We fly blood samples between hospitals, and we want to build our own aircraft for it: an electric multirotor drone that carries a closed box of samples from roof to roof. It has to lift 3 kg and hover for 12 minutes with that on board. The box must hold at least eight 16 x 100 mm blood tubes (ISO 6710), and nursing staff must be able to take it out and carry it indoors without tools. The crew swaps batteries on the roof, also without tools. Our permit stops at 25 kg take-off weight, load included. The storage cages on the roofs are 1.7 m square inside and 650 mm high, and it goes in ready to fly.

People walk up to this thing, and roofs have walls and railings. A 50 N bump from outside must not bring anything into the blades. If any one motor quits, it still has to get down under control. Pads are hard concrete, so reckon on touching down at 1 m/s, fully loaded, with no damage. It flies in light rain. The pilot needs a forward picture, and must be able to tell from the ground at dusk which way it is pointing.

We need about ten a year. This is a premium machine and reliability comes before price, but don't spend where it buys nothing. Our workshop does machining and printing, and everything is put together by hand. We can't lay up carbon, we won't pay for moulds at this number, and no printed piece can be longer than about 380 mm.

The designer's answer:

## What the roof asks for

I budget 21.4 kg empty, so 24.4 kg or 239 N with the load. The hard cases are a dead motor, a 1 m/s touchdown on concrete and a 50 N shove at the rotors. The cage limits the propellers, and the permit limits everything else.

## Eight rotors on four corners

Four large rotors would be simplest, but a corner without thrust can't be flown down. A flat ring of eight fits the 1.7 m cage only with propellers of about 445 mm, allowing 30 mm between tips and 50 mm a side for protection. It has about a fifth more disc area, but needs eight arms, eight root joints and eight cable runs, all assembled by hand.

I choose four arms with two counter-rotating rotors each. The lower rotor works in the upper one's wash, and I accept that loss. With 22.4 inch folding propellers on a 1,150 mm motor diagonal, neighbouring axes are 813 mm apart and the tips clear each other by about 244 mm.

## Thrust, torque and charge

The eight rotors are estimated to lift 520 N at 6,000 rpm, 2.2 times the weight. Hover then needs 6,000 x √(239/520), about 4,070 rpm, and 2 x 239/520 = 0.92 N m a motor. A direct-drive 170 rpm/V motor gives 0.056 N m/A: 1.3 N m continuously at 23 A and 2.5 N m peak at 45 A. A 60 A controller covers that.

If one motor stops, its partner must carry a quarter of the weight, 60 N, against an average of 65 N a rotor at full speed. That takes about 1.8 N m, above the continuous rating and below the peak: for landing only, if it is enough at all.

Eight shafts at 0.92 N m take 3.13 kW, so about 3.5 kW from the packs. Two 44.4 V, 11 Ah packs in parallel hold 977 Wh. Four fifths of that lasts 13.4 minutes.

## Arms that stand upright

Each arm is a 45 x 20 x 1.5 mm box of 6061, long side upright. A proof load of 250 N, nearly twice an arm's full thrust, acts 461 mm from the socket's mouth: 115 N m on 2,085 mm³, or 55 MPa against a yield of 240. Laid flat, the same tube would be 3.7 times less stiff and would block more of the downwash.

The root is bonded and bolted into a milled socket between two 3 mm plates of 7075. Eight screws in fitted holes aim it, four on each face, and the arm comes out with its socket. The printed covers stay out of the thrust path.

## The fork at the arm's end

Motors back to back on the tube would put the rotor planes about 140 mm apart and swing the blades only 48 mm from the tube, where each disturbs the other more. Instead the arm ends in a sideways V, with the planes 230 mm apart. Its spine is milled from plate with two open cable ducts, and a bonded 1.5 mm lid turns each prong into a closed box. Each motor seat straddles a prong on two cross bolts, and cools the controller screwed beneath it.

Sideways the whole arm gives 27 N/mm under some 2 kg of drives and guard, so it sways below 19 Hz, since the guard reaches out past the motors; the rotors' idle speed must lie above that. I estimate the fork's own first vibration at about 160 Hz. Rotor speed never exceeds 100 Hz and blade passing in hover is 136 Hz, but blade passing does cross 160 Hz near 4,800 rpm. That needs a test, and a stiffer spine if it shakes.

## Keeping walls and people off the blades

One cage round both rotors of a corner would be 272 mm high. Two bands of 57 mm, one at each rotor, do the job with less than half the wall. Each covers the five outward sides of an octagon; the sides towards the fuselage stay open. At blade height the nearest part of a band is about 38 mm from the tips.

The panels are printed nylon, short enough for the printer, bonded and screwed at lapped corners. Aluminium struts run to a plate hub that slides into the V, and two through bolts hold the whole guard. Open windows 32 mm high would save 0.24 kg but admit a hand, so upright slats divide them into slots of 7.5 mm, which leaves the printer half a millimetre of scatter. Up to 8 mm, ISO 13857 asks 20 mm to the blades; a band pushed in by 14 mm still leaves 38 - 14 = 24. A slat that takes the whole 50 N alone bends at 50 x 32 / 8 / 7.9 = 25 MPa, about half of what printed nylon bears. Hands can still reach over a band, so the arming switch cuts all motor signals while the crew works there. The 190 mm gaps between neighbouring corners also admit a hand or a railing post; they need bars, which the model lacks.

## Legs that are the spring

There is no damper. At 1 m/s each leg absorbs half of 12 J. Two 14 x 2 mm tubes, splayed 17 degrees, give 8.3 mm at 1,450 N, which is those 6 J. Bending at the bracket is 1,450 x sin 17° x 341 / 2 / 199 = 363 MPa. That rules out 6061; 7075 yields at about 500. A single tube would be softer but would reach about 510 MPa.

The two legs together decelerate the aircraft at 12.3 g, which sets the load on everything hung inside.

## Packs above, samples below

Four square bars hang a battery tray under the centre frame, and the sample bay screws to that tray. The box sits 59 mm behind the rotors' middle, so 3 kg moves the balance by only about 7 mm. A box in the nose would move it several times as far.

The packs slide in from the tail with 3 mm to spare for swelling, and foam pads and a strap hold them. The cover has two thumb screws. The box slides out below, behind a drop-down door with a quarter-turn button. It holds ten tubes in two foam liners. At 12.3 g the box, 3.4 kg when loaded, presses on the bay with about 410 N, so the box's rails reach the side walls, and a post in each corner hangs them from the rim.

## Made in tens

At ten a year, plates are laser-cut and tapped, arm sockets, forks and leg brackets are milled, and tubes and bars are sawn and drilled in jigs. Shells are sintered nylon with 2 mm walls, which needs no mould. The canopy is over 380 mm long, so it is made in two lengths with a bonded lap.

Motors, controllers, propellers, packs, flight controller, radios and camera are bought. Red lamps in the front pods and green ones in the rear show the heading; two white headlights flank the camera.

## Leads and supply

Each arm carries two power pairs, two signal leads and two lamp leads inside the tube. Every motor has its own fused plug on the power board. Motor signals cross the distribution board on plain tracks, so a lamp fault can't stop a motor. Full thrust is estimated at 290 A, or 145 A a pack; the pack plugs bear 180 A for ten seconds.

## Building and servicing it

Arms are finished with motors and leads first, then screwed to the lower plate. The power board and leg brackets follow, then the upper plate, distribution board, avionics, canopy, tray, body, bay and legs. Propellers and guards come next, and packs, box and door last. The canopy is unscrewed from below and lifts off: its front screws are reached through key holes, its rear ones behind the battery cover.

## Check against the brief

- **3 kg load:** to be tested; the estimated thrust of 520 N is 2.2 times the loaded weight. The box holds only about 1.3 litres, so samples alone won't weigh 3 kg.
- **Eight tubes, box out without tools:** met; ten tubes.
- **Battery swap without tools:** met; thumb screws, strap and plugs open by hand.
- **25 kg at take-off:** 24.4 kg by budget, without the thicker bay wall, the bars or any thicker leg tubes; to be weighed. The guards take about 4.4 kg of it.
- **12 minutes:** to be tested. It is 13.4 minutes at 3.5 kW, but a pessimistic 4.8 kW would leave 9.8. That would take packs of 1.2 kWh, about 1.2 kg heavier, and lighter guards to stay under 25 kg.
- **Cage:** met, at 1,487 x 1,487 x 569 mm over the guards, in 1,700 x 1,700 x 650.
- **One motor out:** to be tested; the margin is 65 N against 60. If that is too little, the other diagonal must take more lift.
- **50 N bump:** not met at the gaps between corners until they have bars; elsewhere to be tested. No hand fits through the 7.5 mm slots, and I expect about 14 mm of movement at a corner panel's lip, which leaves 24 mm to the blades.
- **1 m/s touchdown:** not met while the bay can crack. The leg tubes hold if both legs land together, and yield near 1.4 m/s; a touchdown on one leg or nose first is to be tested. One leg taking all 12 J would reach 363 x √2 = 513 MPa and yield, so the tubes must be thickened unless a sum shows that tilting relieves it. If a full load rebounds, the front corners of the bay's side windows may crack, so inspect them after a hard landing. That isn't enough: before release the bay's wall must be thickened round those corners, by an amount to be worked out from the rebound. The model lacks the thicker bay wall.
- **Light rain:** to be tested. Water can enter a 1 mm gap round each motor's foot, so the controllers are potted; the canopy gapes as much above and beside the arms and 6.5 mm below them, so the boards inside must be coated.
- **Forward picture and heading at dusk:** camera, video link and coloured lamps are fitted; how far they carry is to be tested.
- **No moulds, no carbon lay-up, 380 mm prints:** met; the longest print is 343 mm.
- **Price:** not costed.

design.py (build123d, millimetres) builds the pieces and their assembly, and ends with product, the parts list, where each made piece names the folder of its shop programs. Part 1 of 4:

FILE: design.py
"""Coaxial eight-rotor medical cargo drone, with rotor guards and the shallow cargo bay."""

import functools
import math

from build123d import *

# The nose points to +x. In an arm's frame x runs outward from the aircraft's centre and z = 0 is the arm plane.

# Layout
ARM_Z = 433
MOTOR_R = 575
ARM_NAMES = ["front left", "rear left", "rear right", "front right"]
ARM_ANGLES = [45, 135, 225, 315]
BLADE_ANGLES = [152, 45, 53, 144, 95, 34, 112, 25]  # upper, then lower rotor of each arm
SPINS = [-1, 1, 1, -1, -1, 1, 1, -1]  # 1: anticlockwise from above
WALL = 2
M3_CLEAR, M4_CLEAR = 3.4, 4.5
M4_CORE = 3.3
INSERT_D, INSERT_L = 4, 6
CASE_TAP = 7.5  # depth of the M3 brass inserts in the bought plastic cases
GLUE = 0.2

# Arms
ARM_W, ARM_H, ARM_WALL, ARM_EDGE = 20, 45, 1.5, 1.5
ARM_FROM, ARM_TO = 52, 462
ROOT_BOLTS = [70, 96]
FORK_BOLTS = [436, 456]
SLEEVE_HOLE, SLEEVE_D, SLEEVE_L = 7, 6.9, ARM_W - ARM_WALL

# Centre frame
PLATE_T = 3
SOCKET_TO, SOCKET_FLOOR, SOCKET_SLOT, SOCKET_WAIST, SOCKET_HALF, SOCKET_EAR = 114, 4, 20.2, 13, 19, 10
SOCKET_DEPTH, SOCKET_LEAD, FITTED_HOLE = 45.1, 0.5, 4.1
SOCKET_SCREWS = [(x, s * 14.5) for x in (57, 109) for s in (1, -1)]
TAP_DEPTH, CORE_DEPTH = 10, 13
UPPER_Z = ARM_Z + ARM_H / 2
SOCKET_Z = ARM_Z - ARM_H / 2 - SOCKET_FLOOR
LOWER_Z = SOCKET_Z - PLATE_T
DECK_Z = UPPER_Z + PLATE_T
LOWER_OUTLINE = [(140, 60), (96, 93), (-128, 93), (-145, 80)]
UPPER_OUTLINE = [(112, 48), (96, 73), (73, 93), (-73, 93), (-96, 73), (-112, 48)]
UPPER_OPENING = 88
TRUNK, AERIAL_PASS, BAY_PASS = (16.5, 70), (98, 42), (55, 79)
PASS_D, GROMMET_D, GROMMET_BORE, GROMMET_LIP = 12, 16, 8, 2
SPACER_SECTION, SPACER_L, BUSH_EDGE, BUSH_BORE = (8, 25), UPPER_Z - SOCKET_Z, 0.3, 4.3
CANOPY_SCREWS = [(x, s * y) for x, y in ((130, 45), (-139, 55)) for s in (1, -1)]
HANGER, HANGERS = 8, [(x, s * 78) for x in (30, -132) for s in (1, -1)]
TRAY_Z = 299
HANGER_L = LOWER_Z - TRAY_Z - PLATE_T
COVER_SCREW_Z = 385
TRAY_OUTLINE = [(84, 91), (-130, 91), (-141, 80)]
BAY_SCREWS = [(x, s * 86) for x in (36, -122) for s in (1, -1)]

# Fork
FORK_FROM, FORK_APEX, POD_TOP = 405, 477, 73
FORK_W, FORK_H = ARM_W / 2 + WALL, 24.7
POD_SLOPE = 17.3
POD_FACETS = [((468, 0, FORK_H), (468, 9, FORK_H), (516, 0, POD_TOP)),
              ((FORK_APEX, FORK_W, 0), (547, 56, 59), (468, FORK_W, FORK_H)),
              ((547, 56, 59), (597, 52, 59), (548, 47, POD_TOP)),
              ((597, 52, 59), (635, 22, 59), (625, 18, POD_TOP)),
              ((635, 0, 59), (635, 22, 59), (625, 0, POD_TOP)),
              ((FORK_APEX, FORK_W, 0), (547, 56, 59), (549, 39, 22)),
              ((547, 56, 59), (597, 52, 59), (549, 39, 22)),
              ((597, 52, 59), (635, 22, 59), (625, 17, 46)),
              ((635, 0, 59), (635, 22, 59), (625, 0, 46))]
POD_POST = (601, 24)
LENS_ALONG, LENS_H, LENS_WALL = 109, 9, 1.5
LENS_BASE = [(33, 12), (11, 22), (-34, 11)]
LENS_TOP = [(22, 6), (9, 12), (-22, 6)]
LENS_NECK = [(31, 10.5), (11, 19.5), (-32, 9)]
LENS_FOOT = WALL + 0.2 + LENS_WALL
LAMP_L, LAMP_W, LAMP_T, LAMP_HOLES, LAMP_HOLE, LAMP_PLUG, LAMP_SHIFT = 40, 20, 1.6, 16.5, 2.4, -9, 4

# Spine and motor seat
SEAT_Z, SEAT_T = POD_TOP - WALL, 4
SPINE_T, SPINE_WEB, SPINE_FROM, SPINE_H, SPINE_FILLET = 16.6, 2.5, 400, 20.8, 3.5
SPINE_OUTLINE = [(466, 0), (520, 16.5), (556, 48), (556, SEAT_Z - SEAT_T), (513.5, SEAT_Z - SEAT_T), (467.5, SPINE_H), (SPINE_FROM, SPINE_H)]
SPINE_DUCT = [(390, 4.5), (471, 4.5), (518, 19), (555, 52), (506, 52), (472, 18.4), (390, 18.4)]
SPINE_LID, SPINE_STOP = 1.5, 22.3
SPINE_WINDOW, SPINE_WINDOW_W = [(503, 34), (520, 42)], 13
SEAT_OUTLINE = [(35, 18), (20, 39), (-25, 39), (-56, 29)]
LUG_FROM, LUG_TO, LUG_GAP, LUG_T, LUG_H, LUG_LEAD = -56, -21, SPINE_T + 0.1, 6.5, 14, 0.8
SEAT_BOLTS, SEAT_BOLT_Z = [-48, -29], -12
FAIRING_SCREW = (-50, 22)
PHASE_X, PHASE_SLOT, PHASE_D, PHASE_PITCH = 28, (18, 7), 3.5, 5
SEAT_BORE, SEAT_SINK = 12, 9
ESC_SIZE, ESC_EAR = (34, 56, 12), 33
BULLETS, BULLET_PIN, BULLET_L = {"red": (18.5, 4), "black": (24.5, 3.5)}, 8, 10  # place across the controller and size, by the lead's colour

# Motor 8108: four M4 on a 36 circle below, four M3 on a 20 circle above, bearings 6901
BELL_D, BELL_FROM, BELL_RIM, BELL_TOP = 87, 5, 25, 31
BASE_D, BASE_PCD, PROP_PCD, SHAFT_D = 64, 36, 20, 12
STATOR_D, STATOR_BORE, STATOR_Z, STACK, TEETH, MAGNETS = 81, 54, 11, 8, 36, 40
BEARING_D, BEARING_W, BEARING_Z = 24, 6, [3, 16.5]
ADAPTER_D, ADAPTER_H, ADAPTER_BORE, ADAPTER_HOLE = 30, 8, 5, 3.2
SPIGOT_D, SPIGOT_H, PILOT_D, PILOT_H, LEAD_IN = 7.95, 3, 12.04, 2, 0.5
HUB_T, HUB_CHEEK, PIVOT_R, LUG_R = 10, 2, 24, 9
BLADE_Z = SEAT_Z + BELL_TOP + ADAPTER_H + HUB_T / 2
# radius, chord, pitch angle, thickness, leading edge y and z
BLADE = [(35, 16, 2, 5, 8, 0), (50, 27, 16, 5, 11.5, 2), (68, 43, 22, 4.8, 15.5, 3.5), (90, 52, 21, 4.5, 18, 4), (115, 50, 17, 4.1, 18, 3.8),
         (145, 45, 13.5, 3.6, 16.5, 3.4), (180, 38, 11, 3.1, 14.5, 3), (215, 32, 9, 2.7, 12, 2.7), (242, 27, 8, 2.4, 10, 2.6),
         (260, 23, 7.5, 2.1, 8, 2.2), (271, 18, 7, 1.9, 4, -1), (278, 13, 7, 1.7, -1.5, -6), (284, 7, 7, 1.4, -8, -12)]

# Guards: five sides of an octagon about the motor axis
BAND_R, FOOT_R, FOOT_Z, FOOT_T = 322, 308, 79, 3  # the foot flange carries a knock to the struts
FOOT_TOP, LEDGE_TOP = FOOT_Z + FOOT_T, FOOT_Z + FOOT_T + 6.5
BAND_SECTION = [(FOOT_R, FOOT_Z), (325, FOOT_Z), (329, 126), (337, 132), (337, 136), (331, 136), (326, 129), (BAND_R, FOOT_TOP), (FOOT_R, FOOT_TOP)]
LAP_SECTION = [(BAND_R - 2, FOOT_TOP), (BAND_R, FOOT_TOP), (326, 129), (324, 129)]
LEDGE_SECTION = [(FOOT_R, FOOT_TOP), (BAND_R, FOOT_TOP), (BAND_R - 1, LEDGE_TOP), (FOOT_R, LEDGE_TOP)]
BAND_END, LAP_W, SLOT_Z, SLOT_H = -104, 12, 104, 32
SLAT_W, SLAT_PITCH = 4.5, 12  # leaves slots of 7.5, so that none prints wider than 8
LEDGE_W, LEDGE_SCREW = 20, (314, 120)
TAPPING_CLEAR, TAPPING_PILOT = 3.2, 2.4
CENTRE_SLOTS, CORNER_SLOTS, END_SLOTS = [(-69, 82), (69, 82)], [(-82, 66), (0, 66), (82, 66)], [(-27, 87), (74, 87)]
RIB_SECTION, RIB_W = [(320, 72), (329, 72), (332.5, 130), (325, 128)], 14
STRUT_W, STRUT_H, STRUT_WALL, STRUT_GRIP = 12, 8, 1, 20
STRUT_SCREW, SOCKET_W = 12, STRUT_W + 4.4
SIDE_STRUT = ((411, 36, 6), (477, 325, 76))
CENTRE_STRUT = ((654, 0, 6), (900, 0, 76))
NODE_W, NODE_GRIP, NODE_WALL, NODE_CORE, EAR_W, NODE_BOLT = 22, 24, 3, 16, 30, 14
GUARD_PLATE, RAIL_IN, RAIL_OUT = 8, 18.1, 29
GUARD_NECK, GUARD_FLANGE, GUARD_BUSH_L = (8, WALL + 0.1), 12, 8
HUB_OUTLINE = [(662, 8), (650, 22), (601, 45), (550, 44), (480, RAIL_OUT), (390, RAIL_OUT),
               (390, RAIL_IN + 2), (396, RAIL_IN), (486, RAIL_IN), (552, 33), (597, 34), (640, 12)]
HUB_LENS = [*[(x, y, GUARD_PLATE / 2) for x, y in ((556, 41), (600, 43), (648, 20))], (556, 38, 28), (596, 40, 40), (622, 17, 48), (645, 17, 28)]
HUB_LENS_GAP = 0.8

# Fuselage: corners of the left half
RIM_Z = 404
CANOPY = [(145, 88, RIM_Z), (97, 99, RIM_Z), (-73, 103, RIM_Z), (-138, 101, RIM_Z), (-150, 88, RIM_Z),
          (201, 91, 465), (-73, 120, 466), (-171, 94, 468), (198, 101, 498), (-73, 106, 528), (-185, 85, 510),
          (231, 53, 491), (200, 60, 502), (20, 50, 537), (-60, 48, 543), (-188, 58, 519)]
BEAK = [(200, 60, 502), (231, 53, 491), (263, 20, 497), (250, 20, 487), (204, 42, 468), (180, 50, 478)]
HOOD_FLARE = [(238, 18, 489), (205, 18, 420), (158, 38, 421), (153, 18, 415), (195, 34, 489)]
HOOD_CENTRE, HOOD_R, HOOD_W, HOOD_WALL = (190, 470), 55, 38, 3
WINDOW_ARC, WINDOW_W, WINDOW_T = (-68, 16), 28, 1.5
WINDOW_INSET = 0.2
HEADLIGHT_PLANE, HEADLIGHT_X = ((201, 91, 467), (231, 53, 493), (200, 60, 504)), 195
HEADLAMP_AT, CAMERA_AT, CAMERA_EARS = (183, 70, 485), (178, 0, 464), 30
CANOPY_SPLIT, CANOPY_LAP = -74, 6  # two lengths that fit the printer
TAIL_SCOOP_Z, TAIL_SCOOP, TAIL_SCOOP_DEPTH = 489, (156, 38), 15
PUCK_X, PUCK_D, PUCK_H, PUCK_Z, BOSS_D, PUCK_SCREW = -93, 68, 12, 553, 34, 9
BEACON_X, BEACON_D, BEACON_H, BEACON_STEM, BEACON_SCREW = -22, 52, 14, 20, 17
VENT_X, VENT_SIZE = -153, (38, 30)
BODY_W, BODY_Z, TAIL_X = 97, 297, -148
BODY = [(143, 86, LOWER_Z), (95, BODY_W, LOWER_Z), (86, BODY_W, BODY_Z),
        *[(x, y, z) for x, y in ((-138, BODY_W), (TAIL_X, 84)) for z in (BODY_Z, LOWER_Z)]]
COVER_SEAM, SEAM_GAP = [(-41, 410), (-63, 341), (-58, 290)], 1.2
COVER_SLOT_Y, COVER_SLOT, COVER_SLOT_Z = 36, (56, 20), 348
COVER_STRAPS, COVER_STRAP_TO, COVER_STRAP_W = [318, 372], -94, 11
COVER_PANEL, COVER_LEAD, GROOVE = (136, 84), (9, 3), (1.2, 0.7)

# Bay and cargo box
BAY_TOP, BAY_Z, BAY_NOSE = 294, 208, (84, 44)
BAY = [(BAY_NOSE[0], BODY_W, BAY_TOP), (BAY_NOSE[1], BODY_W, BAY_Z),
       *[(x, y, z) for x, y in ((-138, BODY_W), (TAIL_X, 84)) for z in (BAY_Z, BAY_TOP)]]
BAY_WINDOW = [(68, 283), (-131, 283), (-131, 222), (-126, 222), (-116, 239), (-102, 239), (-92, 222), (8, 222), (15, 236), (46, 236)]
PANEL_OUTLINE, PANEL_T = [(73, 287), (-135, 287), (-135, 218), (41, 218)], 1
PANEL_SCREWS = [(-109, 230), (26, 228)]
BAY_LIP = [(81.5, 95.5), (-137.3, 95.5), (-146.5, 83.5)]
BAY_LUG_Z, BAY_SPIGOT, RAIL_Z = 290, 7, 212
RAIL_Y, FRONT_POST_Y, RIM_BEAM_Y = 58, 87, 85  # inner faces
POST_EDGE, POST_FOOT, POST_GAP, RIM_GAP = 5, 26, 1, 0.3  # the gaps are to the side panel and the body
BAY_SPIGOT_HOLE = BAY_SPIGOT + 1  # in the body's floor, with room for the scatter of two long prints
KNUCKLE_R, KNUCKLE_Y, SHOULDER_D, SHOULDER_L = 5, 62, 4, 10
DOOR_AXIS, DOOR_T, DOOR_TOP, DOOR_W, DOOR_SWING = (TAIL_X - KNUCKLE_R, BAY_Z - KNUCKLE_R), 2.5, 283, 164, 238
BUTTON_Z, BUTTON_T, BUTTON_D = 290, 3, 13
BUTTON_BORE, STUD_D, STUD_FLANGE, STUD_BORE, BUTTON_PLAY = 6, 5.85, 1.5, 3.2, 0.1
BUTTON_TURN, BUTTON_NOTCH, BUTTON_STOP = 90, 4.5, (250, 290)
BUTTON_BOSS, DETENT_R, DETENT_HOLE = 11, 11, 3.5
PLUNGER_D, PLUNGER_L, PLUNGER_COLLAR, PLUNGER_BALL, PLUNGER_STROKE = 6, 7, (6.5, 1), 5, 1.6
DETENT_SINK = (PLUNGER_BALL - math.sqrt(PLUNGER_BALL ** 2 - DETENT_HOLE ** 2)) / 2
DETENTS = [tuple(Vector(DETENT_R, 0).rotate(Axis.Z, turn))[:2] for turn in (BUTTON_TURN, 0)]
BOX_X, BOX_L, BOX_W, BOX_H, BOX_WALL = -59, 154, 156, 62, 4
HANDLE_OUT, CUP_D, CUP_DEPTH = 11.5, 40, 12
SEAL_T, SEAL_GAP, LID_T, LID_SKIRT, LINER_T = 3, 2, 3, 10, 20
LID_TOP, BOX_PLAY, BOX_LEAD, BOX_KEY = BOX_H + SEAL_GAP + LID_T, 1, 3.5, (6, 8)
CATCH_W, CATCH_T, CATCH_L, CATCH_BARB = 50, 1.8, 20, 0.8
TUBE_SLOT, TUBE_PITCH = (112, 15), 25  # grips a 16 x 100 blood tube with its cap (ISO 6710)
FRONT_UP, BEZEL_T = 19, 1.5
GAUGE_Y, GAUGE_SIZE, GAUGE_DEPTH = -55, (30, 14), 8
SWITCH_Y, SWITCH_CUT, SWITCH_DEPTH, SWITCH_TABS, SWITCH_TILT = -15, (19.2, 13), 11, (0, 7), 11
RANGER_AT, RANGER_SCREW = (31, 36), 16
FRONT_BOSS_Y, FRONT_BOSS, FRONT_PORT_Y = 36, (56, 22, 6), 83

# Batteries and avionics
PACK_SIZE, PACK_X, PACK_Y = (200, 64, 91), -20, 32.5
PACK_Z = TRAY_Z + PLATE_T
PACK_FRONT, PACK_REAR = PACK_X + PACK_SIZE[0] / 2, PACK_X - PACK_SIZE[0] / 2
PACK_PLAY = 3  # beside and above each pack, for its tolerance and swelling
STOP_PAD, STOP_PAD_AT, STOP_X = (16, 18, 12), (56, 381), PACK_REAR - 10.5
LIP_PAD, LIP_SLOPE = (20, 126, 5), 11
STRAP_X, STRAP_W, STRAP_T = -100, 20, 1.5
CRADLE_SCREWS = [(x, s * 73) for x in (-70, 72) for s in (1, -1)]
BOARD_LIFT, BOARD_HOLE, POWER_T, HUB_BOARD_T = 5, 3.2, 2, 1.6
POWER_OUTLINE = [(76, 21), (48, 21), (21, 48), (-21, 48), (-48, 21), (-52, 21), (-75, 44), (-113, 44)]
POWER_SCREWS = [(0, 42), (0, -42), (71, 0), (-108, 39), (-108, -39), (-108, 0)]
XT60_AT, XT60_PITCH, XT60_HOLE, XT60_SOCKET_H, XT60_PLUG_H = (39.5, 5.5), 7.2, 4.5, 11, 8
XT90_AT, XT90_PITCH, XT90_SOCKET_H, XT90_PLUG_H = (-133, 24), 10.9, 21, 17
XT90_SECTION, XT90_FLANGE, XT90_SCREW = (21, 10.5), (41, 13.5, 3), 16
PACK_PAD_X, PACK_PAD_HOLE = -93, 5
FEEDS, SENSE_AT = [(63, y) for y in (13.5, 4.5, -4.5, -13.5)], (-79, 0)
GH_PITCH, GH_H, XH_H = 1.25, 3.6, 7  # JST sockets
HUB_BOARD_OUTLINE = [(55, 9), (39, 25), (29, 15), (15, 29), (25, 39), (9, 55), (-9, 55), (-25, 39), (-15, 29), (-29, 15), (-39, 25), (-55, 9)]
HUB_BOARD_SCREWS = [(50, 0), (0, 50), (-50, 0), (0, -50)]
HUB_ARM_PLUG, HUB_FEED, HUB_LIGHTS, HUB_LINK = 27.5, (0, 33), (0, 41), (0, -36)
REGULATOR_AT, REGULATOR_SIZE = (104, 24), (34, 22, 12)
RADIO_X, RADIO_SIZE = 92, (30, 44, 12)
CONTROLLER_SIZE, MODULE_EAR, EAR_T = (94, 44, 17), 4, 3
DAMPER_D, DAMPERS = 15, [(a * 64, b * 18) for a in (1, -1) for b in (1, -1)]
AVIONICS_Z, AVIONICS_SIZE = DECK_Z + DAMPER_D, (144, 52)

# Landing gear. In a leg's frame z runs up the leg from the skid's axis and y outward.
LEG_X, SKID_Y, SKID_Z, LEG_SPLAY = -14, 228, 15, 17
LEG_D, LEG_WALL, LEG_PITCH, LEG_FROM, LEG_TO = 14, 2, 22, 12, 389
LEG_BOLT_HOLE, TEE_SCREW_HOLE = 4.2, 3.2
SKID_D, SKID_WALL, SKID_FROM, SKID_TO = 18, 1.5, -204, 301
CAP_D, CAP_L, CAP_GRIP = 2 * SKID_Z, 30, 22
TEE_W, TEE_T, TEE_TOP, TEE_SCREW, TEE_GRIP, TEE_CLEAR = 48, 32, 43, 29, 25, 4
BRACKET_W, BRACKET_FROM, BRACKET_OUT, BRACKET_IN, BRACKET_BOLT = 42, 341, 11, -14, 378
BRACKET_FOOT, BRACKET_BORE, BRACKET_MOUTH = (68, 93, 19), 14.2, 15.8
LEG_BUSH_D, LEG_BUSH_HOLE, LEG_BUSH_L = 8, 8.2, 6.2
SPACER_AT, SPACER_TAPS = (14, 79), [(0, -7), (0, 7)]
BRACKET_SCREWS = [(a * SPACER_AT[0], SPACER_AT[1] + y) for a in (1, -1) for _, y in SPACER_TAPS]
NAME_PLATE, NAME_PLATE_T, NAME_PLATE_Z = (34, 54), 1, 372
CLIP_SIZE, CLIP_SCREW, CLIP_EYE, STEM_L = (44, 20, 22), 7, 13, 26
AERIAL_UP, RECEIVER_UP, TRACKER_UP = 322, 78, (186, 222)
WHIP_R, ELBOW_R = 164, 168


# Helpers

ADD, CUT = Mode.ADD, Mode.SUBTRACT
ON_BASE = (Align.CENTER, Align.CENTER, Align.MIN)
UP, DOWN, AHEAD, ASTERN, LEFT, RIGHT = (0, 0, 1), (0, 0, -1), (1, 0, 0), (-1, 0, 0), (0, 1, 0), (0, -1, 0)
SIDES = (1, -1)


def facing(point, way):
    """A place whose z points along way."""
    return Plane(point, z_dir=way).location


def spot(place, *point):
    return (place * Pos(*point)).position


def heading(place, way):
    return spot(place, *way) - place.position


def both_sides(half):
    """A closed outline from its left half."""
    return [*half, *[(x, -y) for x, y in reversed(half) if y]]


def circle_of(pcd):
    return [Vector(pcd / 2, 0).rotate(Axis.Z, 45 + 90 * k) for k in range(4)]


def outline(points, radius=0):
    with BuildSketch() as shape:
        Polygon(*points, align=None)
        if radius:
            fillet(shape.vertices(), radius)
    return shape.sketch


def slot(ends, width):
    a, b = (Vector(*end) for end in ends)
    with BuildSketch() as shape:
        SlotCenterPoint((a + b) / 2, b, width)
    return shape.sketch


def sector(inner, outer, angles):
    with BuildSketch() as shape:
        Circle(outer)
        if inner:
            Circle(inner, mode=CUT)
        Polygon((0, 0), *[Vector(3 * outer, 0).rotate(Axis.Z, turn) for turn in (angles[0], sum(angles) / 2, angles[1])], align=None, mode=Mode.INTERSECT)
    return shape.sketch


def prism(plane, shape, amount, mode=ADD, both=False):
    extrude(shape.moved(plane.location), amount, dir=plane.z_dir, both=both, mode=mode)


def block(xs, ys, zs, mode=ADD):
    with Locations([(sum(xs) / 2, sum(ys) / 2, sum(zs) / 2)]):
        Box(*(abs(b - a) for a, b in (xs, ys, zs)), mode=mode)


def rod(places, d, length, mode=ADD):
    """Round stock that rises along each place's z."""
    with Locations(*places):
        Cylinder(d / 2, length, align=ON_BASE, mode=mode)


def drill(places, d, depth):
    """Holes that sink against each place's z."""
    with Locations(*places):
        Cylinder(d / 2, depth, align=(Align.CENTER, Align.CENTER, Align.MAX), mode=CUT)


def tap_m4(places):
    drill(places, 4, TAP_DEPTH)
    drill(places, M4_CORE, CORE_DEPTH)


def revolved(points):
    with BuildPart() as part:
        with BuildSketch(Plane.XZ):
            Polygon(*points, align=None)
        revolve(axis=Axis.Z)
    return part.part


def trimmed(planes):
    """All that lies behind every one of the planes."""
    with BuildPart() as part:
        Box(1600, 1600, 1600)
        for plane in planes:
            split(bisect_by=plane, keep=Keep.BOTTOM)
    return part.part


def faceted(corners):
    with BuildPart() as part:
        ConvexPolyhedron([(x, s * y, z) for x, y, z in corners for s in SIDES])
    return part.part


def room(solid, wall, open_to=()):
    """The inside of a faceted body; it runs out through the faces that look along open_to."""
    planes = [Plane(face.center(), z_dir=face.normal_at()) for face in solid.faces()]
    return trimmed([p.offset(1 if any(p.z_dir.dot(Vector(way)) > 0.9999 for way in open_to) else -wall) for p in planes])


def facet(corners, inside):
    a, b, c = map(Vector, corners)
    normal = (b - a).cross(c - a)
    return Plane(a, z_dir=normal if normal.dot(Vector(inside) - a) < 0 else -normal)


def slope(a, b, x):
    """The place at x on a facet that runs from corner a forward to corner b."""
    rise = (b[2] - a[2]) / (b[0] - a[0])
    return Plane((x, 0, a[2] + rise * (x - a[0])), x_dir=(1, 0, rise), z_dir=(-rise, 0, 1)).location


def strut_place(ends, side=1, up=1):
    a, b = (Vector(x, side * y, up * z) for x, y, z in ends)
    return Plane(a, x_dir=(b - a).cross(Vector(UP)), z_dir=b - a).location


def node_place(ends, side=1):
    """On the arm plane under a strut's root, with x along the strut."""
    (x, y, _), (to_x, to_y, _) = ends
    return Pos(x, side * y) * Rot(0, 0, side * math.degrees(math.atan2(to_y - y, to_x - x)))


def strut_length(ends):
    return round(math.dist(*ends))


def strut_holes(ends):
    return [STRUT_SCREW, strut_length(ends) - STRUT_SCREW]


# Frames

ARMS = [Pos(0, 0, ARM_Z) * Rot(0, 0, angle) for angle in ARM_ANGLES]
PODS = [arm * Rot(turn, 0, 0) for arm in ARMS for turn in (0, 180)]
FRONT_PODS, REAR_PODS = [0, 1, 6, 7], [2, 3, 4, 5]
SEATS = [pod * Pos(MOTOR_R, 0, SEAT_Z) for pod in PODS]
ROTORS = [seat * Rot(0, 0, (BLADE_ANGLES[k] - ARM_ANGLES[k // 2]) * (-1) ** k) for k, seat in enumerate(SEATS)]
BANDS = [pod * Pos(MOTOR_R, 0, 0) for pod in PODS]
NODES = [node_place(CENTRE_STRUT), *[node_place(SIDE_STRUT, s) for s in SIDES]]
STRUT_SCREW_PLACE = facing((SOCKET_W / 2, 0, STRUT_SCREW), AHEAD)
NODE_BOLT_PLACE = facing((NODE_BOLT, EAR_W / 2, 0), LEFT)
LEDGE_SCREWS = [facing((LEDGE_SCREW[0], s * LEDGE_SCREW[1], FOOT_Z), DOWN) for s in SIDES]
POD_FACE = Pos(FORK_APEX, 0, 0) * Rot(0, -POD_SLOPE, 0) * Rot(180, 0, 0)
LENS_PLACE = POD_FACE * Pos(LENS_ALONG, 0, 0)
POD_LAMP = LENS_PLACE * Pos(LAMP_SHIFT, 0, -LENS_FOOT - LAMP_T)
HEADLAMPS = [Plane((HEADLAMP_AT[0] - LAMP_T, s * HEADLAMP_AT[1], HEADLAMP_AT[2]), x_dir=(0, s, 0), z_dir=AHEAD).location for s in SIDES]
FLANKS = [Pos(LEG_X, 0, 0), Pos(LEG_X, 0, 0) * Rot(0, 0, 180)]
LEG = Pos(0, SKID_Y, SKID_Z) * Rot(LEG_SPLAY, 0, 0)
LEGS = [flank * LEG for flank in FLANKS]
SKIDS = [Pos(LEG_X, s * SKID_Y, SKID_Z) * Rot(s * LEG_SPLAY, 0, 0) for s in SIDES]
TUBES = [s * LEG_PITCH / 2 for s in SIDES]
TEE_SCREWS, TEE_NUTS = ([facing((x, s * TEE_GRIP / 2, z), (0, s, 0)) for x, z in [*[(x, TEE_SCREW) for x in TUBES], (0, 0)]] for s in SIDES)
CLIPS = [LEGS[k] * Pos(0, 0, up) for k, up in ((0, AERIAL_UP), (1, AERIAL_UP), (1, TRACKER_UP[1]), (1, TRACKER_UP[0]), (1, RECEIVER_UP))]
HINGES = [facing((DOOR_AXIS[0], s * KNUCKLE_Y, DOOR_AXIS[1]), (0, s, 0)) for s in SIDES]
BEACON_PLACE = slope(CANOPY[14], CANOPY[13], BEACON_X)
VENT_PLACE = slope(CANOPY[15], CANOPY[14], VENT_X)
BAY_FRONT = Plane((BAY_NOSE[1], 0, BAY_Z), x_dir=LEFT, z_dir=(BAY_TOP - BAY_Z, 0, BAY_NOSE[1] - BAY_NOSE[0])).location
GAUGE_PLACE, SWITCH_PLACE = (BAY_FRONT * Pos(y, FRONT_UP, 0) for y in (GAUGE_Y, SWITCH_Y))
BOX_PLACE = Pos(BOX_X, 0, RAIL_Z)
BUTTON_PLACE = Plane((TAIL_X - DOOR_T, 0, BUTTON_Z), x_dir=DOWN, z_dir=ASTERN).location
POWER_Z, HUB_BOARD_Z = SOCKET_Z + BOARD_LIFT, DECK_Z + BOARD_LIFT
XT60S = [Rot(0, 0, angle) * Pos(XT60_AT[0], s * XT60_AT[1], POWER_Z + POWER_T) * Rot(0, 0, 180) for angle in ARM_ANGLES for s in SIDES]
XT90_MOUTH = LOWER_Z - XT90_FLANGE[2]
XT90S = [Pos(XT90_AT[0], s * XT90_AT[1], XT90_MOUTH + XT90_SOCKET_H) * Rot(0, 0, s * 90) * Rot(180, 0, 0) for s in SIDES]
XT90_SCREWS = [place * Pos(s * XT90_SCREW, 0, XT90_SOCKET_H) for place in XT90S for s in SIDES]
PACK_PADS = [(colour, (PACK_PAD_X, s * (XT90_AT[1] + pole * XT90_PITCH / 2))) for s in SIDES for colour, pole in (("red", 1), ("black", -1))]
BULLET_PLACES = {colour: facing((-ESC_SIZE[0] / 2, y, -ESC_SIZE[2] / 2), ASTERN) for colour, (y, _) in BULLETS.items()}
LIP_PLACE = Pos(PACK_FRONT, 0, PACK_SIZE[2] + PACK_PLAY) * Rot(0, LIP_SLOPE, 0)
REGULATORS = [Pos(REGULATOR_AT[0], s * REGULATOR_AT[1], SOCKET_Z) for s in (1, 0, -1)]
RADIOS = [Pos(s * RADIO_X, 0, DECK_Z) * Rot(0, 0, 90) for s in SIDES]
CONTROLLER_PLACE = Pos(0, 0, AVIONICS_Z + PLATE_T)
GROMMETS = [(x, s * y, z) for (x, y), z in ((TRUNK, LOWER_Z), (TRUNK, UPPER_Z), (AERIAL_PASS, UPPER_Z), (BAY_PASS, TRAY_Z)) for s in SIDES]


def ears(place, length):
    """The two screw places of a module of that length."""
    return [place * Pos(s * (length / 2 + MODULE_EAR), 0, EAR_T) for s in SIDES]


def plan(places):
    return [(place.position.X, place.position.Y) for place in places]


SOCKET_HOLES = plan([arm * Pos(x, y) for arm in ARMS for x, y in SOCKET_SCREWS])
LEG_HOLES = plan([flank * Pos(x, y) for flank in FLANKS for x, y in BRACKET_SCREWS])
REGULATOR_SCREWS = [ear for place in REGULATORS for ear in ears(place, REGULATOR_SIZE[0])]
RADIO_SCREWS = [ear for place in RADIOS for ear in ears(place, RADIO_SIZE[1])]
CONTROLLER_SCREWS = ears(CONTROLLER_PLACE, CONTROLLER_SIZE[0])
LOWER_TAPS = [*POWER_SCREWS, *plan(REGULATOR_SCREWS), *plan(XT90_SCREWS)]
UPPER_TAPS = [*HUB_BOARD_SCREWS, *plan(RADIO_SCREWS)]
TRAY_TAPS = [*CRADLE_SCREWS, *BAY_SCREWS]
AVIONICS_TAPS = plan(CONTROLLER_SCREWS)


# Centre frame

def round_holes(points, d):
    with Locations(*points):
        Circle(d / 2, mode=CUT)


def mirrored(point):
    return [(point[0], s * point[1]) for s in SIDES]


def make_lower_plate():
    with BuildPart() as part:
        with BuildSketch():
            add(outline(both_sides(LOWER_OUTLINE), 4))
            round_holes(SOCKET_HOLES, FITTED_HOLE)
            round_holes([*LEG_HOLES, *HANGERS], M4_CLEAR)
            round_holes(CANOPY_SCREWS, M3_CLEAR)
            round_holes(LOWER_TAPS, 3)
            round_holes(mirrored(TRUNK), PASS_D)
            round_holes([(0, 0)], 56)
            round_holes([(-70, 0)], 36)
            with Locations(*mirrored(XT90_AT)):
                RectangleRounded(XT90_SECTION[1] + 1, XT90_SECTION[0] + 1, 1, mode=CUT)
        extrude(amount=PLATE_T)
    return part.part


def make_upper_plate():
    with BuildPart() as part:
        with BuildSketch():
            add(outline(both_sides(UPPER_OUTLINE), 8))
            round_holes(SOCKET_HOLES, FITTED_HOLE)
            round_holes(LEG_HOLES, M4_CLEAR)
            round_holes(DAMPERS, M3_CLEAR)
            round_holes(UPPER_TAPS, 3)
            round_holes([*mirrored(TRUNK), *mirrored(AERIAL_PASS)], PASS_D)
            round_holes([(0, 0)], UPPER_OPENING)
        extrude(amount=PLATE_T)
    return part.part


def make_battery_tray():
    with BuildPart() as part:
        with BuildSketch():
            add(outline(both_sides(TRAY_OUTLINE), 4))
            round_holes(HANGERS, M4_CLEAR)
            round_holes(TRAY_TAPS, 3)
            round_holes(mirrored(BAY_PASS), PASS_D)
            with Locations(*mirrored((STRAP_X, PACK_Y + (PACK_SIZE[1] + STRAP_T + PACK_PLAY) / 2))):
                SlotCenterToCenter(STRAP_W + 1, 3.5 + PACK_PLAY, mode=CUT)
            with Locations((-8, 0)), GridLocations(76, 2 * PACK_Y, 2, 2):
                RectangleRounded(64, 44, 8, mode=CUT)
        extrude(amount=PLATE_T)
    return part.part


def make_avionics_tray():
    with BuildPart() as part:
        with BuildSketch():
            RectangleRounded(*AVIONICS_SIZE, 8)
            RectangleRounded(76, 30, 8, mode=CUT)
            round_holes(DAMPERS, M3_CLEAR)
            round_holes(AVIONICS_TAPS, 3)
        extrude(amount=PLATE_T)
    return part.part


def socket_outline():
    with BuildSketch() as shape:
        with Locations(((ARM_FROM + SOCKET_TO) / 2, 0)):
            RectangleRounded(SOCKET_TO - ARM_FROM, 2 * SOCKET_HALF, 4)
            with GridLocations(0, 2 * (SOCKET_WAIST + 10), 1, 2):
                RectangleRounded(SOCKET_TO - ARM_FROM - 2 * SOCKET_EAR, 20, 5.5, mode=CUT)
    return shape.sketch


def make_arm_socket():
    """The arm is bonded and bolted into it, and comes out with it; its eight screws lie in fitted holes, which aim the arm."""
    top, bottom, half = ARM_H / 2, -ARM_H / 2 - SOCKET_FLOOR, SOCKET_SLOT / 2
    with BuildPart() as part:
        prism(Plane.XY.offset(bottom), socket_outline(), top - bottom)
        prism(Plane.YZ, outline([(s * y, z) for s in SIDES for y, z in [(half, top - SOCKET_DEPTH), (half, top - SOCKET_LEAD), (half + 2 * SOCKET_LEAD, top + SOCKET_LEAD)][::s]]), 2 * SOCKET_TO, CUT)
        tap_m4([facing((x, y, z), way) for x, y in SOCKET_SCREWS for z, way in ((top, UP), (bottom, DOWN))])
        drill([facing((x, SOCKET_HALF, 0), LEFT) for x in ROOT_BOLTS], M4_CLEAR, 2 * SOCKET_HALF)
    return part.part


def bush(d, bore, length):
    with BuildPart() as part:
        Cylinder(d / 2, length, align=ON_BASE)
        chamfer(part.edges().filter_by(GeomType.CIRCLE), BUSH_EDGE)
        Hole(bore / 2)
    return part.part


def collar(neck_d, neck, flange_d, length, bore):
    """A bush with its flange uppermost."""
    return revolved([(bore / 2, 0), (neck_d / 2 - BUSH_EDGE, 0), (neck_d / 2, BUSH_EDGE), (neck_d / 2, neck), (flange_d / 2, neck),
                     (flange_d / 2, length - BUSH_EDGE), (flange_d / 2 - BUSH_EDGE, length), (bore / 2, length)])


def make_crush_sleeve():
    """Stops on the tube's far wall, which the root bolt then clamps to the socket."""
    return bush(SLEEVE_D, BUSH_BORE, SLEEVE_L)


def make_plate_spacer():
    """A web between the plates, which turns a leg's bending into pull and push along them."""
    with BuildPart() as part:
        Box(*SPACER_SECTION, SPACER_L, align=ON_BASE)
        tap_m4([facing((x, y, z), way) for x, y in SPACER_TAPS for z, way in ((SPACER_L, UP), (0, DOWN))])
    return part.part


def make_hanger():
    with BuildPart() as part:
        Box(HANGER, HANGER, HANGER_L, align=ON_BASE)
        tap_m4([facing((0, 0, HANGER_L), UP), facing((0, 0, 0), DOWN)])
        drill([facing((-HANGER / 2, 0, COVER_SCREW_Z - PACK_Z), ASTERN)], 3, HANGER)
    return part.part


def make_battery_cradle():
    """Guides the packs in; the pad under its sloping lip wedges their front ends down."""
    front, side, top = PACK_FRONT, PACK_Y + PACK_SIZE[1] / 2 + PACK_PLAY, PACK_SIZE[2] + PACK_PLAY
    with BuildPart() as part:
        block((front, front + 3), (-side - 2.5, side + 2.5), (0, top + 2))
        with Locations(LIP_PLACE):
            Box(LIP_PAD[0] + 2, 2 * side + 5, 2.5, align=(Align.MAX, Align.CENTER, Align.MIN))
        for s in SIDES:
            prism(Plane.XY, outline([(-72, s * side), (front, s * side), (front, s * (side + 2.5)), (-78, s * (side + 2.5)), (-78, s * (side + 1.2))]), 30)
            prism(Plane.XZ.offset(-s * (side + 1.25)), outline([(front, 30), (front - 26, 30), (front - 10, top + 3), (front, top + 1)]), 1.25, both=True)
            block((front, front + 3), (s * 10, s * 55), (16, top - 14), CUT)
        for x, y in CRADLE_SCREWS:
            block((x - 5, x + 5), (math.copysign(side + 2, y), y + math.copysign(4, y)), (0, EAR_T))
        rod(CRADLE_SCREWS, M3_CLEAR, EAR_T, CUT)
    return part.part


def foam_pad(size):
    """Self-adhesive, at its free thickness."""
    with BuildPart() as part:
        with BuildSketch():
            RectangleRounded(*size[:2], 2)
        extrude(amount=size[2])
    return part.part


def make_lip_pad():
    return foam_pad(LIP_PAD)


def make_stop_pad():
    return foam_pad(STOP_PAD)


# Arms and forks

def make_arm():
    with BuildPart() as part:
        with BuildSketch(Plane.YZ.offset(ARM_FROM)):
            RectangleRounded(ARM_W, ARM_H, ARM_EDGE)
            Rectangle(ARM_W - 2 * ARM_WALL, ARM_H - 2 * ARM_WALL, mode=CUT)
        extrude(amount=ARM_TO - ARM_FROM)
        drill([facing((x, ARM_W / 2, 0), LEFT) for x in ROOT_BOLTS], SLEEVE_HOLE, ARM_W / 2)
        drill([facing((x, ARM_W / 2, 0), LEFT) for x in [*ROOT_BOLTS, *FORK_BOLTS]], M4_CLEAR, ARM_W)
    return part.part


def spine_outline():
    with BuildSketch() as shape:
        Polygon(*both_sides(SPINE_OUTLINE), align=None)
        fillet([v for v in shape.vertices() if v.X > SPINE_FROM + 1], SPINE_FILLET)
        chamfer([v for v in shape.vertices() if v.X < SPINE_FROM + 1], 1)
    return shape.sketch


def spine_ducts():
    return [outline([(x, s * y) for x, y in SPINE_DUCT], SPINE_FILLET) for s in SIDES]


SPINE_HOLES = [*[(x, 0) for x in FORK_BOLTS], *[(MOTOR_R + x, s * (SEAT_Z + SEAT_BOLT_Z)) for x in SEAT_BOLTS for s in SIDES]]


def spine_window():
    return slot(SPINE_WINDOW, SPINE_WINDOW_W)


def make_fork_spine():
    """Lies flat, with its two cable ducts open to +z. The lower drive's leads leave through its web."""
    with BuildPart() as part:
        prism(Plane.XY, spine_outline(), SPINE_T - SPINE_LID)
        for duct in spine_ducts():
            prism(Plane.XY.offset(SPINE_WEB), duct, SPINE_T, CUT)
        prism(Plane.XY, spine_window(), SPINE_WEB, CUT)
        rod(SPINE_HOLES, M4_CLEAR, SPINE_T, CUT)
    return part.part


def make_spine_lid():
    """Closes both prongs into boxes; its shoulders stop on the arm's end. The upper drive's leads leave through it."""
    with BuildPart() as part:
        with BuildSketch():
            add(spine_outline())
            with Locations((ARM_TO, 0)):
                Rectangle(8, 2 * SPINE_STOP, align=(Align.MIN, Align.CENTER))
            add(spine_window().mirror(Plane.XZ), mode=CUT)
            round_holes(SPINE_HOLES, M4_CLEAR)
        extrude(amount=SPINE_LID)
    return part.part


def seat_outline():
    return outline(both_sides(SEAT_OUTLINE), 6)


def seat_lugs():
    return [outline([(x, s * y) for x, y in [(LUG_FROM, LUG_GAP / 2), (LUG_TO, LUG_GAP / 2), (LUG_TO, LUG_GAP / 2 + LUG_T), (LUG_FROM, LUG_GAP / 2 + LUG_T)]], 1) for s in SIDES]


SEAT_TAPS = [*mirrored(FAIRING_SCREW), *mirrored((0, ESC_EAR))]


def make_motor_seat():
    """Carries the motor on z = 0 and cools the speed controller under it."""
    with BuildPart() as part:
        prism(Plane.XY, seat_outline(), -SEAT_T)
        for lug in seat_lugs():
            prism(Plane.XY.offset(-SEAT_T), lug, -LUG_H)
        tips = -SEAT_T - LUG_H
        prism(Plane.YZ, outline([(s * y, z) for s in SIDES for y, z in [(LUG_GAP / 2 + LUG_LEAD, tips), (LUG_GAP / 2, tips + LUG_LEAD)][::s]]), LUG_FROM, CUT)
        with BuildSketch():
            with Locations((PHASE_X, 0)):
                SlotOverall(*PHASE_SLOT, rotation=90)
            Circle(SEAT_BORE / 2)
        extrude(amount=-SEAT_T, mode=CUT)
        drill(SEAT_TAPS, 3, SEAT_T)
        with Locations(*[facing((p.X, p.Y, -SEAT_T), DOWN) for p in circle_of(BASE_PCD)]):
            CounterSinkHole(M4_CLEAR / 2, SEAT_SINK / 2, SEAT_T, 90)
        drill([facing((x, -LUG_GAP / 2 - LUG_T, SEAT_BOLT_Z), RIGHT) for x in SEAT_BOLTS], M4_CLEAR, LUG_T)
        drill([facing((x, LUG_GAP / 2 + LUG_T, SEAT_BOLT_Z), LEFT) for x in SEAT_BOLTS], 4, LUG_T)
    return part.part


def make_phase_grommet():
    """Bonded into the seat's slot; it keeps the three phase leads off the metal."""
    with BuildPart() as part:
        with BuildSketch():
            SlotOverall(*(size - 0.1 for size in PHASE_SLOT), rotation=90)
            round_holes([(0, k * PHASE_PITCH) for k in (-1, 0, 1)], PHASE_D)
        extrude(amount=SEAT_T)
    return part.part


def pod_body(wall):
    planes = [facet([(x, s * y, z) for x, y, z in corners], (560, 0, 50)) for corners in POD_FACETS for s in (SIDES if corners[0][1] else (1,))]
    planes += [Plane(POD_FACE), Plane.XY.offset(POD_TOP)]
    return trimmed([*[plane.offset(-wall) for plane in planes], Plane((0, 0, 0), z_dir=DOWN)])


def make_pod_fairing():
    """One side of the V; the other side is the same piece, turned over. Its post takes a knock on the guard to the motor seat."""
    with BuildPart() as post:
        rod([POD_POST], 6, SEAT_Z - SEAT_T - 0.4)
        add(pod_body(WALL / 2), mode=Mode.INTERSECT)
    with BuildPart() as part:
        add(pod_body(0))
        block((FORK_FROM, FORK_APEX), (-FORK_W, FORK_W), (0, FORK_H))
        add(pod_body(WALL), mode=CUT)
        block((FORK_FROM, FORK_APEX - WALL), (-ARM_W / 2, ARM_W / 2), (0, FORK_H - WALL), CUT)
        add(post.part)
        drill([(MOTOR_R, 0, POD_TOP)], BASE_D + 2, WALL)
        drill([(MOTOR_R + FAIRING_SCREW[0], FAIRING_SCREW[1], POD_TOP)], M3_CLEAR, WALL)
        prism(Plane(LENS_PLACE), outline(both_sides([(x + math.copysign(0.2, x), y + 0.2) for x, y in LENS_NECK])), WALL + 1, CUT, both=True)
        split(bisect_by=Plane.XZ, keep=Keep.BOTTOM)
        mirror(about=Plane.XY)
        drill([facing((x, FORK_W, 0), LEFT) for x in FORK_BOLTS], GUARD_NECK[0] + GLUE, WALL)
    return part.part


def make_pod_lens():
    """The fairings close into its groove."""
    dome = faceted([*[(x, y, 0) for x, y in LENS_BASE], *[(x, y, LENS_H) for x, y in LENS_TOP]])
    bosses = [(LAMP_SHIFT + s * LAMP_HOLES, 0, -LENS_FOOT) for s in SIDES]
    with BuildPart() as part:
        add(dome)
        prism(Plane.XY, outline(both_sides(LENS_NECK)), -LENS_FOOT)
        prism(Plane.XY.offset(-LENS_FOOT), outline(both_sides(LENS_BASE)), LENS_WALL)
        mouth = [(x - math.copysign(2, x) * (abs(x) > 20), y - 2.2) for x, y in LENS_NECK]
        add(faceted([*[(x, y, z) for x, y in mouth for z in (-LENS_FOOT, 1)], *[(x - math.copysign(0.7, x), y - 0.8, LENS_H - LENS_WALL) for x, y in LENS_TOP]]), mode=CUT)
        rod(bosses, 5.5, LENS_FOOT + LENS_H - 1.2)
        rod(bosses, 1.8, 6.5, CUT)
    return part.part


def make_lamp_board():
    with BuildPart() as part:
        with BuildSketch():
            RectangleRounded(LAMP_L, LAMP_W, 2)
            round_holes([(s * LAMP_HOLES, 0) for s in SIDES], LAMP_HOLE)
        extrude(amount=LAMP_T)
    return part.part

def bare_board(half, screws, thickness):
    with BuildPart() as part:
        with BuildSketch():
            add(outline(both_sides(half), 2))
            round_holes(screws, BOARD_HOLE)
        extrude(amount=thickness)
    return part.part


def make_power_board():
    with BuildPart() as part:
        add(bare_board(POWER_OUTLINE, POWER_SCREWS, POWER_T))
        rod(plan([socket * Pos(s * XT60_PITCH / 2, 0) for socket in XT60S for s in SIDES]), XT60_HOLE, POWER_T, CUT)
        rod([point for _, point in PACK_PADS], PACK_PAD_HOLE, POWER_T, CUT)
    return part.part


def make_hub_board():
    return bare_board(HUB_BOARD_OUTLINE, HUB_BOARD_SCREWS, HUB_BOARD_T)


# Motors and propellers

def make_motor_base():
    tube = BEARING_D / 2
    with BuildPart() as part:
        add(revolved([(tube - 2, 0), (BASE_D / 2, 0), (BASE_D / 2, 4), (23, 5), (23, 9), (tube + 2, 9), (tube + 2, BEARING_Z[1] + BEARING_W),
                      (tube, BEARING_Z[1] + BEARING_W), (tube, BEARING_Z[1]), (tube - 1.5, BEARING_Z[1]), (tube - 1.5, BEARING_Z[0] + BEARING_W),
                      (tube, BEARING_Z[0] + BEARING_W), (tube, 1), (tube - 2, 1)]))
        with BuildSketch(Plane.XY.offset(9)):
            Circle(STATOR_BORE / 2)
            Circle(STATOR_BORE / 2 - 2, mode=CUT)
            with PolarLocations((tube + STATOR_BORE / 2) / 2, 4):
                Rectangle(STATOR_BORE / 2 - tube - 2, 3)
        extrude(amount=STATOR_Z + STACK - 9)
        with BuildSketch():
            with PolarLocations(PHASE_X, 4):  # the phase leads leave by the first
                SlotOverall(16, 5, rotation=90)
        extrude(amount=6, mode=CUT)
        rod(circle_of(BASE_PCD), 4, 8, CUT)
    return part.part


def make_motor_stator():
    with BuildPart() as part:
        with BuildSketch(Plane.XY.offset(STATOR_Z)):
            Circle(STATOR_BORE / 2 + 3)
            Circle(STATOR_BORE / 2, mode=CUT)
            with PolarLocations(STATOR_D / 2 - 6, TEETH):
                Rectangle(11.8, 2.4)
        extrude(amount=STACK)
        with Locations((0, 0, STATOR_Z + STACK / 2)), PolarLocations(STATOR_D / 2 - 5.6, TEETH):
            Box(8, 4.8, STACK + 5)
    return part.part


def make_motor_bell():
    r = BELL_D / 2
    with BuildPart() as part:
        add(revolved([(0, 1.2), (SHAFT_D / 2 - 0.02, 1.2), (SHAFT_D / 2 - 0.02, 23), (14, 23), (14, 28), (r - 4, BELL_RIM - 1.5), (r - 1.2, BELL_RIM - 2.5),
                      (r - 1.2, BELL_FROM), (r - 0.5, BELL_FROM), (r, BELL_FROM + 0.5), (r, BELL_RIM - 1), (r - 1.5, BELL_RIM + 0.5), (16, BELL_TOP),
                      (SHAFT_D / 2, BELL_TOP), (SHAFT_D / 2, BELL_TOP + 1.5), (0, BELL_TOP + 1.5)]))
        with Locations((0, 0, STATOR_Z + STACK / 2)), PolarLocations(r - 1.85, MAGNETS):
            Box(1.7, 5, STACK + 1)
        with BuildSketch(Plane.XY.offset(22.5)):
            with PolarLocations(29, 6):
                SlotOverall(19, 11, rotation=90)
        extrude(amount=9, mode=CUT)
        rod([(0, 0, BEARING_Z[0] - 1.05)], 16, 1)  # circlip
        drill([(p.X, p.Y, BELL_TOP) for p in circle_of(PROP_PCD)], 3, 8)
    return part.part


def make_motor_bearing():
    with BuildPart() as part:
        Cylinder(BEARING_D / 2, BEARING_W, align=ON_BASE)
        Hole(SHAFT_D / 2)
        for z in (0, BEARING_W - 0.4):
            add(revolved([(7.9, z), (10.4, z), (10.4, z + 0.4), (7.9, z + 0.4)]), mode=CUT)
    return part.part


def make_speed_controller():
    with BuildPart() as part:
        with BuildSketch():
            RectangleRounded(*ESC_SIZE[:2], 2)
        extrude(amount=-ESC_SIZE[2])
        with BuildSketch():
            SlotCenterToCenter(2 * ESC_EAR, 9, rotation=90)
            round_holes(mirrored((0, ESC_EAR)), 3.2)
        extrude(amount=-2.5)
        for colour, (_, d) in BULLETS.items():
            drill([BULLET_PLACES[colour]], d, BULLET_PIN)
    return part.part


def make_bullet(d):
    """Sleeved, it passes the spine's duct; plus and minus differ in size, so they can't be swapped."""
    return revolved([(0, -BULLET_PIN), (d / 2 - 0.5, -BULLET_PIN), (d / 2, 0.5 - BULLET_PIN), (d / 2, 0), (d / 2 + 0.7, 0), (d / 2 + 0.7, BULLET_L), (0, BULLET_L)])


def make_propeller_adapter():
    r, top = ADAPTER_D / 2, ADAPTER_H + SPIGOT_H
    with BuildPart() as part:
        add(revolved([(ADAPTER_BORE / 2, PILOT_H), (PILOT_D / 2, PILOT_H), (PILOT_D / 2, LEAD_IN), (PILOT_D / 2 + LEAD_IN, 0),
                      (r - LEAD_IN, 0), (r, LEAD_IN), (r, ADAPTER_H - LEAD_IN), (r - LEAD_IN, ADAPTER_H), (SPIGOT_D / 2, ADAPTER_H),
                      (SPIGOT_D / 2, top - LEAD_IN), (SPIGOT_D / 2 - LEAD_IN, top), (ADAPTER_BORE / 2, top)]))
        rod(circle_of(PROP_PCD), ADAPTER_HOLE, ADAPTER_H, CUT)
    return part.part


def make_propeller_hub():
    pivots = [(s * PIVOT_R, 0) for s in SIDES]
    with BuildPart() as part:
        with BuildSketch():
            SlotCenterToCenter(2 * PIVOT_R, 2 * LUG_R)
            Circle(14.5)
        extrude(amount=HUB_T / 2, both=True)
        for s in SIDES:
            block((s * (PIVOT_R - LUG_R - 1), s * 40), (-20, 20), (HUB_CHEEK - HUB_T / 2, HUB_T / 2 - HUB_CHEEK), CUT)
        with Locations(*pivots):
            Cylinder(2, HUB_T)
            for s in SIDES:
                with Locations((0, 0, s * (HUB_T / 2 + 0.75))):
                    Cylinder(4, 1.5)
        with Locations(*circle_of(PROP_PCD)):
            Hole(1.6)
        Cylinder(4, HUB_T, mode=CUT)
        with Locations(*[(0, 0, s * (HUB_T / 2 - 0.25)) for s in SIDES]):
            Cylinder(4.5, 0.5, mode=CUT)
    return part.part


def aerofoil(x, chord, pitch, thick, lead_y, lead_z):
    """A cambered section that tapers to its trailing edge."""
    edges = []
    for side in SIDES:
        points = []
        for k in range(8):
            along = (1 - math.cos(k * math.pi / 7)) / 2
            rise = side * thick / 2 * math.sin(k * math.pi / 7) * (1.3 - 0.8 * along) + 0.1 * chord * along * (1 - along)
            points.append(Vector(x, lead_y, lead_z) + Vector(0, -along * chord, rise).rotate(Axis.X, pitch))
        edges.append(Edge.make_spline(points[::side], parameters=list(range(8))))
    return Wire(edges)


@functools.cache
def make_blade_ccw():
    with BuildPart() as part:
        add(Solid.make_loft([aerofoil(*row) for row in BLADE]))
        with BuildSketch():
            with Locations((PIVOT_R + 2, 0)):
                RectangleRounded(2 * LUG_R + 4, 2 * LUG_R, 2)
            round_holes([(PIVOT_R, 0)], 4)
        extrude(amount=HUB_T / 2 - HUB_CHEEK, both=True)
    return part.part


def make_blade_cw():
    with BuildPart() as part:
        add(make_blade_ccw().mirror(Plane.XZ))
    return part.part


# Guards

def strut(ends):
    with BuildPart() as part:
        with BuildSketch():
            Rectangle(STRUT_W, STRUT_H)
            Rectangle(STRUT_W - 2 * STRUT_WALL, STRUT_H - 2 * STRUT_WALL, mode=CUT)
        extrude(amount=strut_length(ends))
        drill([facing((STRUT_W / 2, 0, z), AHEAD) for z in strut_holes(ends)], TAPPING_PILOT, STRUT_W)
    return part.part


def make_side_strut():
    return strut(SIDE_STRUT)


def make_centre_strut():
    return strut(CENTRE_STRUT)


def strut_sockets(places, width=SOCKET_W, height=STRUT_H + 4.4, grip=STRUT_GRIP):
    """Each takes a strut's end at its origin; the strut leaves along z, and a cross screw draws it against one wall."""
    with Locations(*[place * Pos(0, 0, -NODE_WALL) for place in places]):
        Box(width, height, grip + NODE_WALL, align=ON_BASE)
    with Locations(*places):
        Box(STRUT_W + GLUE, STRUT_H + GLUE, 3 * grip, align=ON_BASE, mode=CUT)
    screws = [place * STRUT_SCREW_PLACE for place in places]
    drill(screws, TAPPING_CLEAR, width)
    rod(screws, 6, width, CUT)


def band_side(section, turn, y_from=-150, y_to=150):
    """A stretch of the side that faces turn degrees from the arm's line, mitred at the corners."""
    with BuildPart() as part:
        prism(Plane.XZ.offset(-y_to), outline(section), y_to - y_from)
        for s in SIDES:
            split(bisect_by=Plane((0, 0, 0), z_dir=(-math.tan(math.pi / 8), s, 0)), keep=Keep.BOTTOM)
    return part.part.rotate(Axis.Z, turn)


def band_slots(slots, turn):
    with BuildSketch() as shape:
        for y, length in slots:
            with Locations((y, SLOT_Z)):
                add(outline(both_sides([(length / 2 + 4, 0), (length / 2 - 12, SLOT_H / 2), (12 - length / 2, SLOT_H / 2), (-length / 2 - 4, 0)]), 13))
                with GridLocations(SLAT_PITCH, 0, 8, 1):  # upright slats keep hands out
                    Rectangle(SLAT_W, SLOT_H + 2, mode=CUT)
    prism(Plane(Rot(0, 0, turn) * Plane.YZ.location), shape.sketch, 400, CUT)


def corner_lap(turn, side):
    """Backs the corner. The next panel is bonded to its lap, and screwed to the ledge that sets its height."""
    for section, width in ((LAP_SECTION, LAP_W), (LEDGE_SECTION, LEDGE_W)):
        reach = BAND_R * math.tan(math.pi / 8) - width
        add(band_side(section, turn, *sorted((side * reach, side * 150))))
        add(band_side(section, turn + side * 45, *sorted((-side * reach, -side * 150))))
    drill([Rot(0, 0, turn + side * 45) * LEDGE_SCREWS[side > 0]], TAPPING_PILOT, LEDGE_TOP - FOOT_Z)


def far_end(ends, side=1):
    return strut_place(ends, side) * Pos(0, 0, strut_length(ends)) * Rot(180, 0, 0) * Rot(0, 0, 90 - 90 * side)


def far_socket(ends):
    return Pos(-MOTOR_R, 0, 0) * far_end(ends)


def make_guard_centre():
    with BuildPart() as part:
        add(band_side(BAND_SECTION, 0))
        band_slots(CENTRE_SLOTS, 0)
        for s in SIDES:
            corner_lap(0, s)
        add(band_side(RIB_SECTION, 0, -RIB_W / 2, RIB_W / 2))
        strut_sockets([far_socket(CENTRE_STRUT)])
    return part.part


def make_guard_corner():
    with BuildPart() as part:
        add(band_side(BAND_SECTION, 0))
        band_slots(CORNER_SLOTS, 0)
        drill(LEDGE_SCREWS, TAPPING_CLEAR, FOOT_T)
    return part.part


@functools.cache
def make_guard_end_left():
    with BuildPart() as part:
        add(band_side(BAND_SECTION, 90, y_to=-BAND_END))
        band_slots([(-x, length) for x, length in END_SLOTS], 90)
        corner_lap(90, -1)
        add(band_side(RIB_SECTION, 90, -BAND_END - RIB_W, -BAND_END))
        strut_sockets([far_socket(SIDE_STRUT)])
    return part.part


def make_guard_end_right():
    with BuildPart() as part:
        add(make_guard_end_left().mirror(Plane.XZ))
    return part.part


def strut_node(ends):
    """Holds an upper and a lower strut; its two grooves slide onto a notch of the guard hub, and a bolt crosses both."""
    with BuildPart() as part:
        block((0, NODE_GRIP - 2), (-NODE_W / 2, NODE_W / 2), (-GUARD_PLATE, GUARD_PLATE))
        strut_sockets([node_place(ends).inverse() * strut_place(ends, 1, up) for up in SIDES], NODE_W, STRUT_H + 2 * (GLUE + NODE_WALL), NODE_GRIP)
        block((-NODE_GRIP, -NODE_WALL), (-NODE_W, NODE_W), (-NODE_W, NODE_W), CUT)
        for s in SIDES:
            block((-NODE_GRIP, 2 * NODE_GRIP), (s * NODE_CORE / 2, s * NODE_W), (-GUARD_PLATE / 2 - GLUE, GUARD_PLATE / 2 + GLUE), CUT)
        drill([NODE_BOLT_PLACE], M3_CLEAR, EAR_W)
    return part.part


def make_centre_node():
    return strut_node(CENTRE_STRUT)


def make_side_node():
    return strut_node(SIDE_STRUT)


def guard_hub_outline():
    with BuildSketch() as shape:
        Polygon(*both_sides(HUB_OUTLINE), align=None)
        with Locations(*[node * Pos(-12, 0) for node in NODES]):
            Rectangle(NODE_GRIP + 10, EAR_W, align=(Align.MIN, Align.CENTER))
        fillet(shape.vertices(), 2)
        with Locations(*[node * Pos(-NODE_WALL - GLUE, 0) for node in NODES]):
            Rectangle(2 * NODE_GRIP, NODE_CORE + 2 * GLUE, align=(Align.MIN, Align.CENTER), mode=CUT)
    return shape.sketch


def make_guard_hub():
    """A horseshoe that slides into the V, with its rails past the fork; all six struts of an arm start from it."""
    with BuildPart() as part:
        prism(Plane.XY, guard_hub_outline(), GUARD_PLATE / 2, both=True)
        drill([facing((x, RAIL_OUT, 0), LEFT) for x in FORK_BOLTS], M4_CLEAR, 2 * RAIL_OUT)
        bolts = [node * NODE_BOLT_PLACE for node in NODES]
        drill(bolts, M3_CLEAR, EAR_W / 2)
        drill(bolts, 3, EAR_W)
    return part.part


def make_guard_bush():
    """Bonded into the fairing; it passes through, so that the guard bolt clamps only metal."""
    return collar(*GUARD_NECK, GUARD_FLANGE, GUARD_BUSH_L, BUSH_BORE)
